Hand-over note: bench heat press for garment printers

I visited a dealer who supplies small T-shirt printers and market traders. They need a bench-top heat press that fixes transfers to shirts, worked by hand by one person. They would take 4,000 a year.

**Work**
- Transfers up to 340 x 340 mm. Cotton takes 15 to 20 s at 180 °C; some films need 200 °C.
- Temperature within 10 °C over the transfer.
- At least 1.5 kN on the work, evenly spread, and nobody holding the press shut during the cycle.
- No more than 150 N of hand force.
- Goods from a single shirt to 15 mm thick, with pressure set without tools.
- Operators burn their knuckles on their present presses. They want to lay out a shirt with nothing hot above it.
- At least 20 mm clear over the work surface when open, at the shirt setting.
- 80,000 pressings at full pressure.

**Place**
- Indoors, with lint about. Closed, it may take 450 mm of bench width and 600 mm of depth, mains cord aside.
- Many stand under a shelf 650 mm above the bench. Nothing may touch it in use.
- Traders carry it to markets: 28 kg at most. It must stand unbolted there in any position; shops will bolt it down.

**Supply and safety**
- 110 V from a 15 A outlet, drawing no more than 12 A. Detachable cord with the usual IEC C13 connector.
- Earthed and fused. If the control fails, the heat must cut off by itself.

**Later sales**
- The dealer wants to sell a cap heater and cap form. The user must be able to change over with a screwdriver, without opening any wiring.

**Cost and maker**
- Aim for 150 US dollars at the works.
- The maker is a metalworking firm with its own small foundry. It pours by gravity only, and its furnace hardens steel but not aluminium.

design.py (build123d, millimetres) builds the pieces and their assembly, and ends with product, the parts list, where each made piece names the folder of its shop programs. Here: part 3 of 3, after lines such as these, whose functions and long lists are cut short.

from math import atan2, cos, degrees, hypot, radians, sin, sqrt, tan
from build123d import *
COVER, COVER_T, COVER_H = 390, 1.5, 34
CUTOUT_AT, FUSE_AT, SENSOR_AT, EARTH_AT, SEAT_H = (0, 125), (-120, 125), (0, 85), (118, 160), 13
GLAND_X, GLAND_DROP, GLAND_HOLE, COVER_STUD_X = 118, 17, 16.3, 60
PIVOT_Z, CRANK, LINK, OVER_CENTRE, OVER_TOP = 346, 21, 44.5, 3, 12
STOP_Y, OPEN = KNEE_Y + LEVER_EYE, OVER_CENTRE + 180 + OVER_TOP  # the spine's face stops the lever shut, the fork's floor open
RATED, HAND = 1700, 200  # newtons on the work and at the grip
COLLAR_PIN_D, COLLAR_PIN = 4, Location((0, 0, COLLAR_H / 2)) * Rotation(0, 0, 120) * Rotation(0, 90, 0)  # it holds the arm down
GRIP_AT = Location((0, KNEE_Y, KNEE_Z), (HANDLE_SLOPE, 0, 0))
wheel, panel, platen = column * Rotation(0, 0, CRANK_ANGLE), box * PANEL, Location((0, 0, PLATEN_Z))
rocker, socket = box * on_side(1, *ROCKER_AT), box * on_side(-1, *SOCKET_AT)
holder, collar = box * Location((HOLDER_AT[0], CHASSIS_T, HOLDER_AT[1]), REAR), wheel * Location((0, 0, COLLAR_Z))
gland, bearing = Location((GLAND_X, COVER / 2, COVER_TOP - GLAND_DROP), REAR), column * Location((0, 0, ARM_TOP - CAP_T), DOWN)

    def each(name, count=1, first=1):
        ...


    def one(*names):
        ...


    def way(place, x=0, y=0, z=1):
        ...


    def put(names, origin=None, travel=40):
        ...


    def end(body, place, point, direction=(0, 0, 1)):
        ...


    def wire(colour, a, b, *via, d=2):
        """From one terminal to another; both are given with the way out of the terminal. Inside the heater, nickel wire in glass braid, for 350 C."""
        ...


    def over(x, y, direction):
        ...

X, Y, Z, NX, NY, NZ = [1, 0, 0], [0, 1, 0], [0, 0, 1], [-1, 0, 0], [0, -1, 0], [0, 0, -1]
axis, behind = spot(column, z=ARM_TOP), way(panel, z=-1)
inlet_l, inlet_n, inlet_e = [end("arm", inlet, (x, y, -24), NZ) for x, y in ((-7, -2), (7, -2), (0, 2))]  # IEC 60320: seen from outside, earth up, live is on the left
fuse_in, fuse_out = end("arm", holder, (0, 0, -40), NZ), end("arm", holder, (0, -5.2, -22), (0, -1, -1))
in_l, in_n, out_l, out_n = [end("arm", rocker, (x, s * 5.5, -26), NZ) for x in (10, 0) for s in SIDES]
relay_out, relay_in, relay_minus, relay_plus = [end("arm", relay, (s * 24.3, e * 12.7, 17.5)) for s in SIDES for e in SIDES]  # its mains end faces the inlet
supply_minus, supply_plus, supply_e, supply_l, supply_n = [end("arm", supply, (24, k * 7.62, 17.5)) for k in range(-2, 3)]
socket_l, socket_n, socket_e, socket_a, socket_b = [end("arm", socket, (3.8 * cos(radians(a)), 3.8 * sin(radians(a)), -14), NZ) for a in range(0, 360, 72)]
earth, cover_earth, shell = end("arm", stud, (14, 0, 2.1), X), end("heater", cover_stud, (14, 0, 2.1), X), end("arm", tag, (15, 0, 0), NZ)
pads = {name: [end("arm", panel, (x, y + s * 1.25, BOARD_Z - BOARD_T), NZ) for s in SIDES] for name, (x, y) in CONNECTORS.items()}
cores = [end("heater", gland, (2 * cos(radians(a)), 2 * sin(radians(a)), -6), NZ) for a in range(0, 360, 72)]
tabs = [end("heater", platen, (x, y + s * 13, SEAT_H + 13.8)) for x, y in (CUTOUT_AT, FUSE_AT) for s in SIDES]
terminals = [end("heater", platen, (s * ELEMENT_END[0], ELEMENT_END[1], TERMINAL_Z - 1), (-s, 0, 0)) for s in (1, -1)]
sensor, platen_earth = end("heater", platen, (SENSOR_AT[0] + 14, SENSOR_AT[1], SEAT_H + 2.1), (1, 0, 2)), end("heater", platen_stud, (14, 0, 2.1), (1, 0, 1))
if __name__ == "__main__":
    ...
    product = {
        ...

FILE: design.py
        "cables": [  # the heater's cable is silicone; its sensor pair, like all the yellow wire, is type K, right up to the board
            {"d": 7, "finish": "black rubber", "through": [
                end("arm", socket, (0, 0, 30)), end("arm", socket, (0, 0, 42)), ["arm", [-36, 190, 195], NZ], ["heater", [0, 204, 149], [1, 0.1, -0.1]],
                ["heater", [54, 228, 138], [1, 0.7, -0.9]], ["heater", [GLAND_X - 28, 250, 108], X], end("heater", gland, (0, 0, 21), NZ), end("heater", gland, (0, 0, -6), NZ)]},
            *[wire("brown", *run) for run in ((inlet_l, fuse_in), (fuse_out, in_l), (out_l, relay_in), (relay_out, socket_l), (out_l, supply_l),
                                              (cores[0], tabs[1], over(105, 168, NX), over(15, 140, NX)), (tabs[0], tabs[2], over(-15, 110, NX), over(-105, 110, NX)),
                                              (tabs[3], terminals[1], over(-128, 148, (-1, 1, 0))))],
            *[wire("blue", *run) for run in ((inlet_n, in_n), (out_n, socket_n), (out_n, supply_n), (cores[1], terminals[0], over(128, 168, (1, -1, 0))))],
            *[wire("green", *run) for run in ((inlet_e, earth), (earth, socket_e), (socket_e, shell), (inlet_e, supply_e), (cores[2], platen_earth), (cores[2], cover_earth))],
            *[wire("red", *run, d=1.2) for run in ((supply_plus, pads["supply"][0]), (pads["relay"][0], relay_plus))],
            *[wire("black", *run, d=1.2) for run in ((supply_minus, pads["supply"][1]), (pads["relay"][1], relay_minus))],
            *[wire("yellow", *run, d=1.2) for run in zip((socket_a, socket_b), pads["sensor"])],
            *[wire("yellow", core, sensor, over(114, 164, NY), over(32, SENSOR_AT[1], NX), d=1.2) for core in cores[3:]],
        ],
        "order": [
            put(one("Base")), put(each("Foot", 4), NZ), put(each("Foot screw", 4), NZ),
            put(each("Rail", 3), Z), put(each("Rail screw", 6) + each("Stop screw", 3), Z),
            {"group": "screw", "steps": [put(one("Column nut")), put(one("Lead screw"), Z, 60), *[put(one(name), NZ) for name in ("End washer", "End lock washer", "End screw")]]},
            {"group": "pillar", "steps": [put(one("Column flange")), put(one("Column"), Z), put(["@screw"], Z, 60), put(["Spring pin-1"], NX), put(["Spring pin-2"], X)]},
            put(["@pillar"], Z), put(each("Flange screw", 4), Z),
            put(one("Shaft washer", "Bearing balls", "Housing washer"), Z, 60), put(one("Arm"), Z, 220), put(one("Thrust washer"), Z), put(one("Collar"), Z),
            put(one("Collar pin"), way(collar * COLLAR_PIN)), put(one("Lock knob"), Y),
            {"group": "wheel", "steps": [
                put(one("Handwheel")), put(one("Crank nut"), NZ), put(one("Crank sleeve"), Z), put(one("Crank grip"), Z), put(one("Crank screw"), Z, 50)]},
            put(["@wheel"], Z), put(one("Wheel washer"), Z), put(one("Wheel nut"), Z),
            {"group": "handle", "steps": [put(one("Lever")), put(one("Grip"), way(GRIP_AT, 0, -1, 0), 70)]},  # moulded on, not pushed on
            {"group": "clamp", "steps": [
                put(one("Clamp body")), put(one("Plunger"), NZ, 60), put(["@handle"], NY), put(each("Wave washer", 2), NY, 20), put(["Pin-1"], X),
                put(["Link-1"], NX), put(["Link-2"], X), put(["Pin-2"], X), put(["Pin-3"], NX)]},
            put(["@clamp"], NY), put(each("Clamp washer", 4), NY, 5), put(each("Clamp bolt", 4), NY, 22),
            put(one("Upper plate"), NZ, 20), put(one("Plunger lock washer"), NZ), put(one("Plunger bolt"), NZ),
            put(each("Spring", 6), NZ), put(one("Lower plate"), NZ, 20), put(each("Guide screw", 6), Z), put(each("Plate screw", 6), NZ),
            {"group": "lid", "steps": [
                put(one("Cover")), put(each("Carry handle", 2), Z), put(each("Handle washer", 4), Z), put(each("Handle screw", 4), Z), put(each("Handle nut", 4), NZ),
                put(one("Cable gland"), Y), put(one("Gland nut"), NY, 15),
                put(["Terminal screw-3"], Y), *[put([copy], NY) for copy in ("Earth terminal-2", "Toothed washer-3", "Earth nut-1")]]},
            {"group": "heater", "steps": [
                put(one("Heating element")), put(one("Platen"), NZ),  # cast round it, not pushed on
                put(one("Thermal cut-out", "Thermal fuse", "Thermocouple", "Earth terminal"), Z), put(each("Toothed washer", 2), Z),
                put(each("Cut-out screw", 4) + each("Terminal screw", 2), Z),
                put(one("Insulation"), Z), put(each("Spacer", 4), Z), put(["@lid"], Z), put(one("Disc"), Z), put(each("Disc screw", 4), Z)]},
            put(["@heater"], NY, 420), put(each("Heater screw", 2), Z, 50),

            {"group": "table", "steps": [
                put(one("Table")), put(each("Table stud", 8), Z), put(each("Riser", 2), NZ), put(each("Table nut", 8), NZ), put(["Stop pin-1"], X), put(["Stop pin-2"], NX),
                put(one("Foam pad"), Z), put(one("Silicone pad"), Z), put(one("Shirt"), Z, 110)]},
            put(["@table"], NY, 420), {"put": each("Thumb screw", 2), "path": [[0, 0, 13], [0, -120, 0]]},
            {"group": "board", "steps": [
                put(one("Board")), put(each("Display", 2) + each("Lamp", 4), way(panel)),
                *[put([f"Key switch-{k}", f"Key button-{k}"], way(panel)) for k in (1, 2, 3)]]},
            {"group": "hood", "steps": [
                put(one("Housing")), put(each("Key", 3), behind), put(["@board"], behind, 120), put(each("Board screw", 4), behind), put(one("Face film"), way(panel)),
                put(one("Mains switch", "Rocker"), way(rocker)), put(one("Heater socket"), way(socket)),
                *[put(one(name), way(socket, z=-1), 20) for name in ("Earth tag", "Socket nut")]]},

            {"group": "box", "steps": [
                put(one("Chassis")), put(one("Solid state relay"), NY), put(each("Relay screw", 2), NY), put(each("Relay nut", 2), Y),
                put(one("Mains inlet", "Fuse holder"), Y, 45), put(one("Fuse nut"), NY),
                put(one("Earth screw"), Y), *[put([copy], NY) for copy in ("Earth terminal-3", "Toothed washer-4", "Earth nut-2")],
                put(one("Power supply"), NY, 100), put(each("Supply screw", 2), NZ), {"put": ["@hood"], "path": [[0, 0, 14], [0, -130, 20]]},
                put(each("Housing screw", 2), Y), put(each("Housing screw", 2, 3), NZ)]},
            put(["@box"], X, 60), put(each("Box washer", 2), Y), put(each("Box screw", 2), Y), put(one("Heater plug"), way(socket)),
        ],
        "show": [
            {"light": True, "seconds": 0.5},
            {"move": {"lever": OPEN, "lock": 180}, "seconds": 1.3},
            {"move": {"arm.turn": -75}, "seconds": 1.2},
            {"move": {"arm.turn": 0, "wheel": 360}, "seconds": 1.4},
            {"move": {"lever": 0, "lock": 0}, "seconds": 1.3},
            {"move": {"key 3": 0.25}, "seconds": 0.3},
        ],
        "spec": {
            "volts": 110, "watts": 1000, "hot": {"Heating element-1": 225}, "size": [COVER, None, None],
            "work": [{"drive": "lever", "by": "arm", "out": "plunger", "travel": 2 * CRANK, "newtons": 1200}],
            "loads": [{"joint": "plunger", "newtons": RATED}, {"joint": "lever", "newtons": HAND},
                      {"on": "Carry handle-1", "newtons": 125, "way": Z}],  # half the press's weight
        },
    }
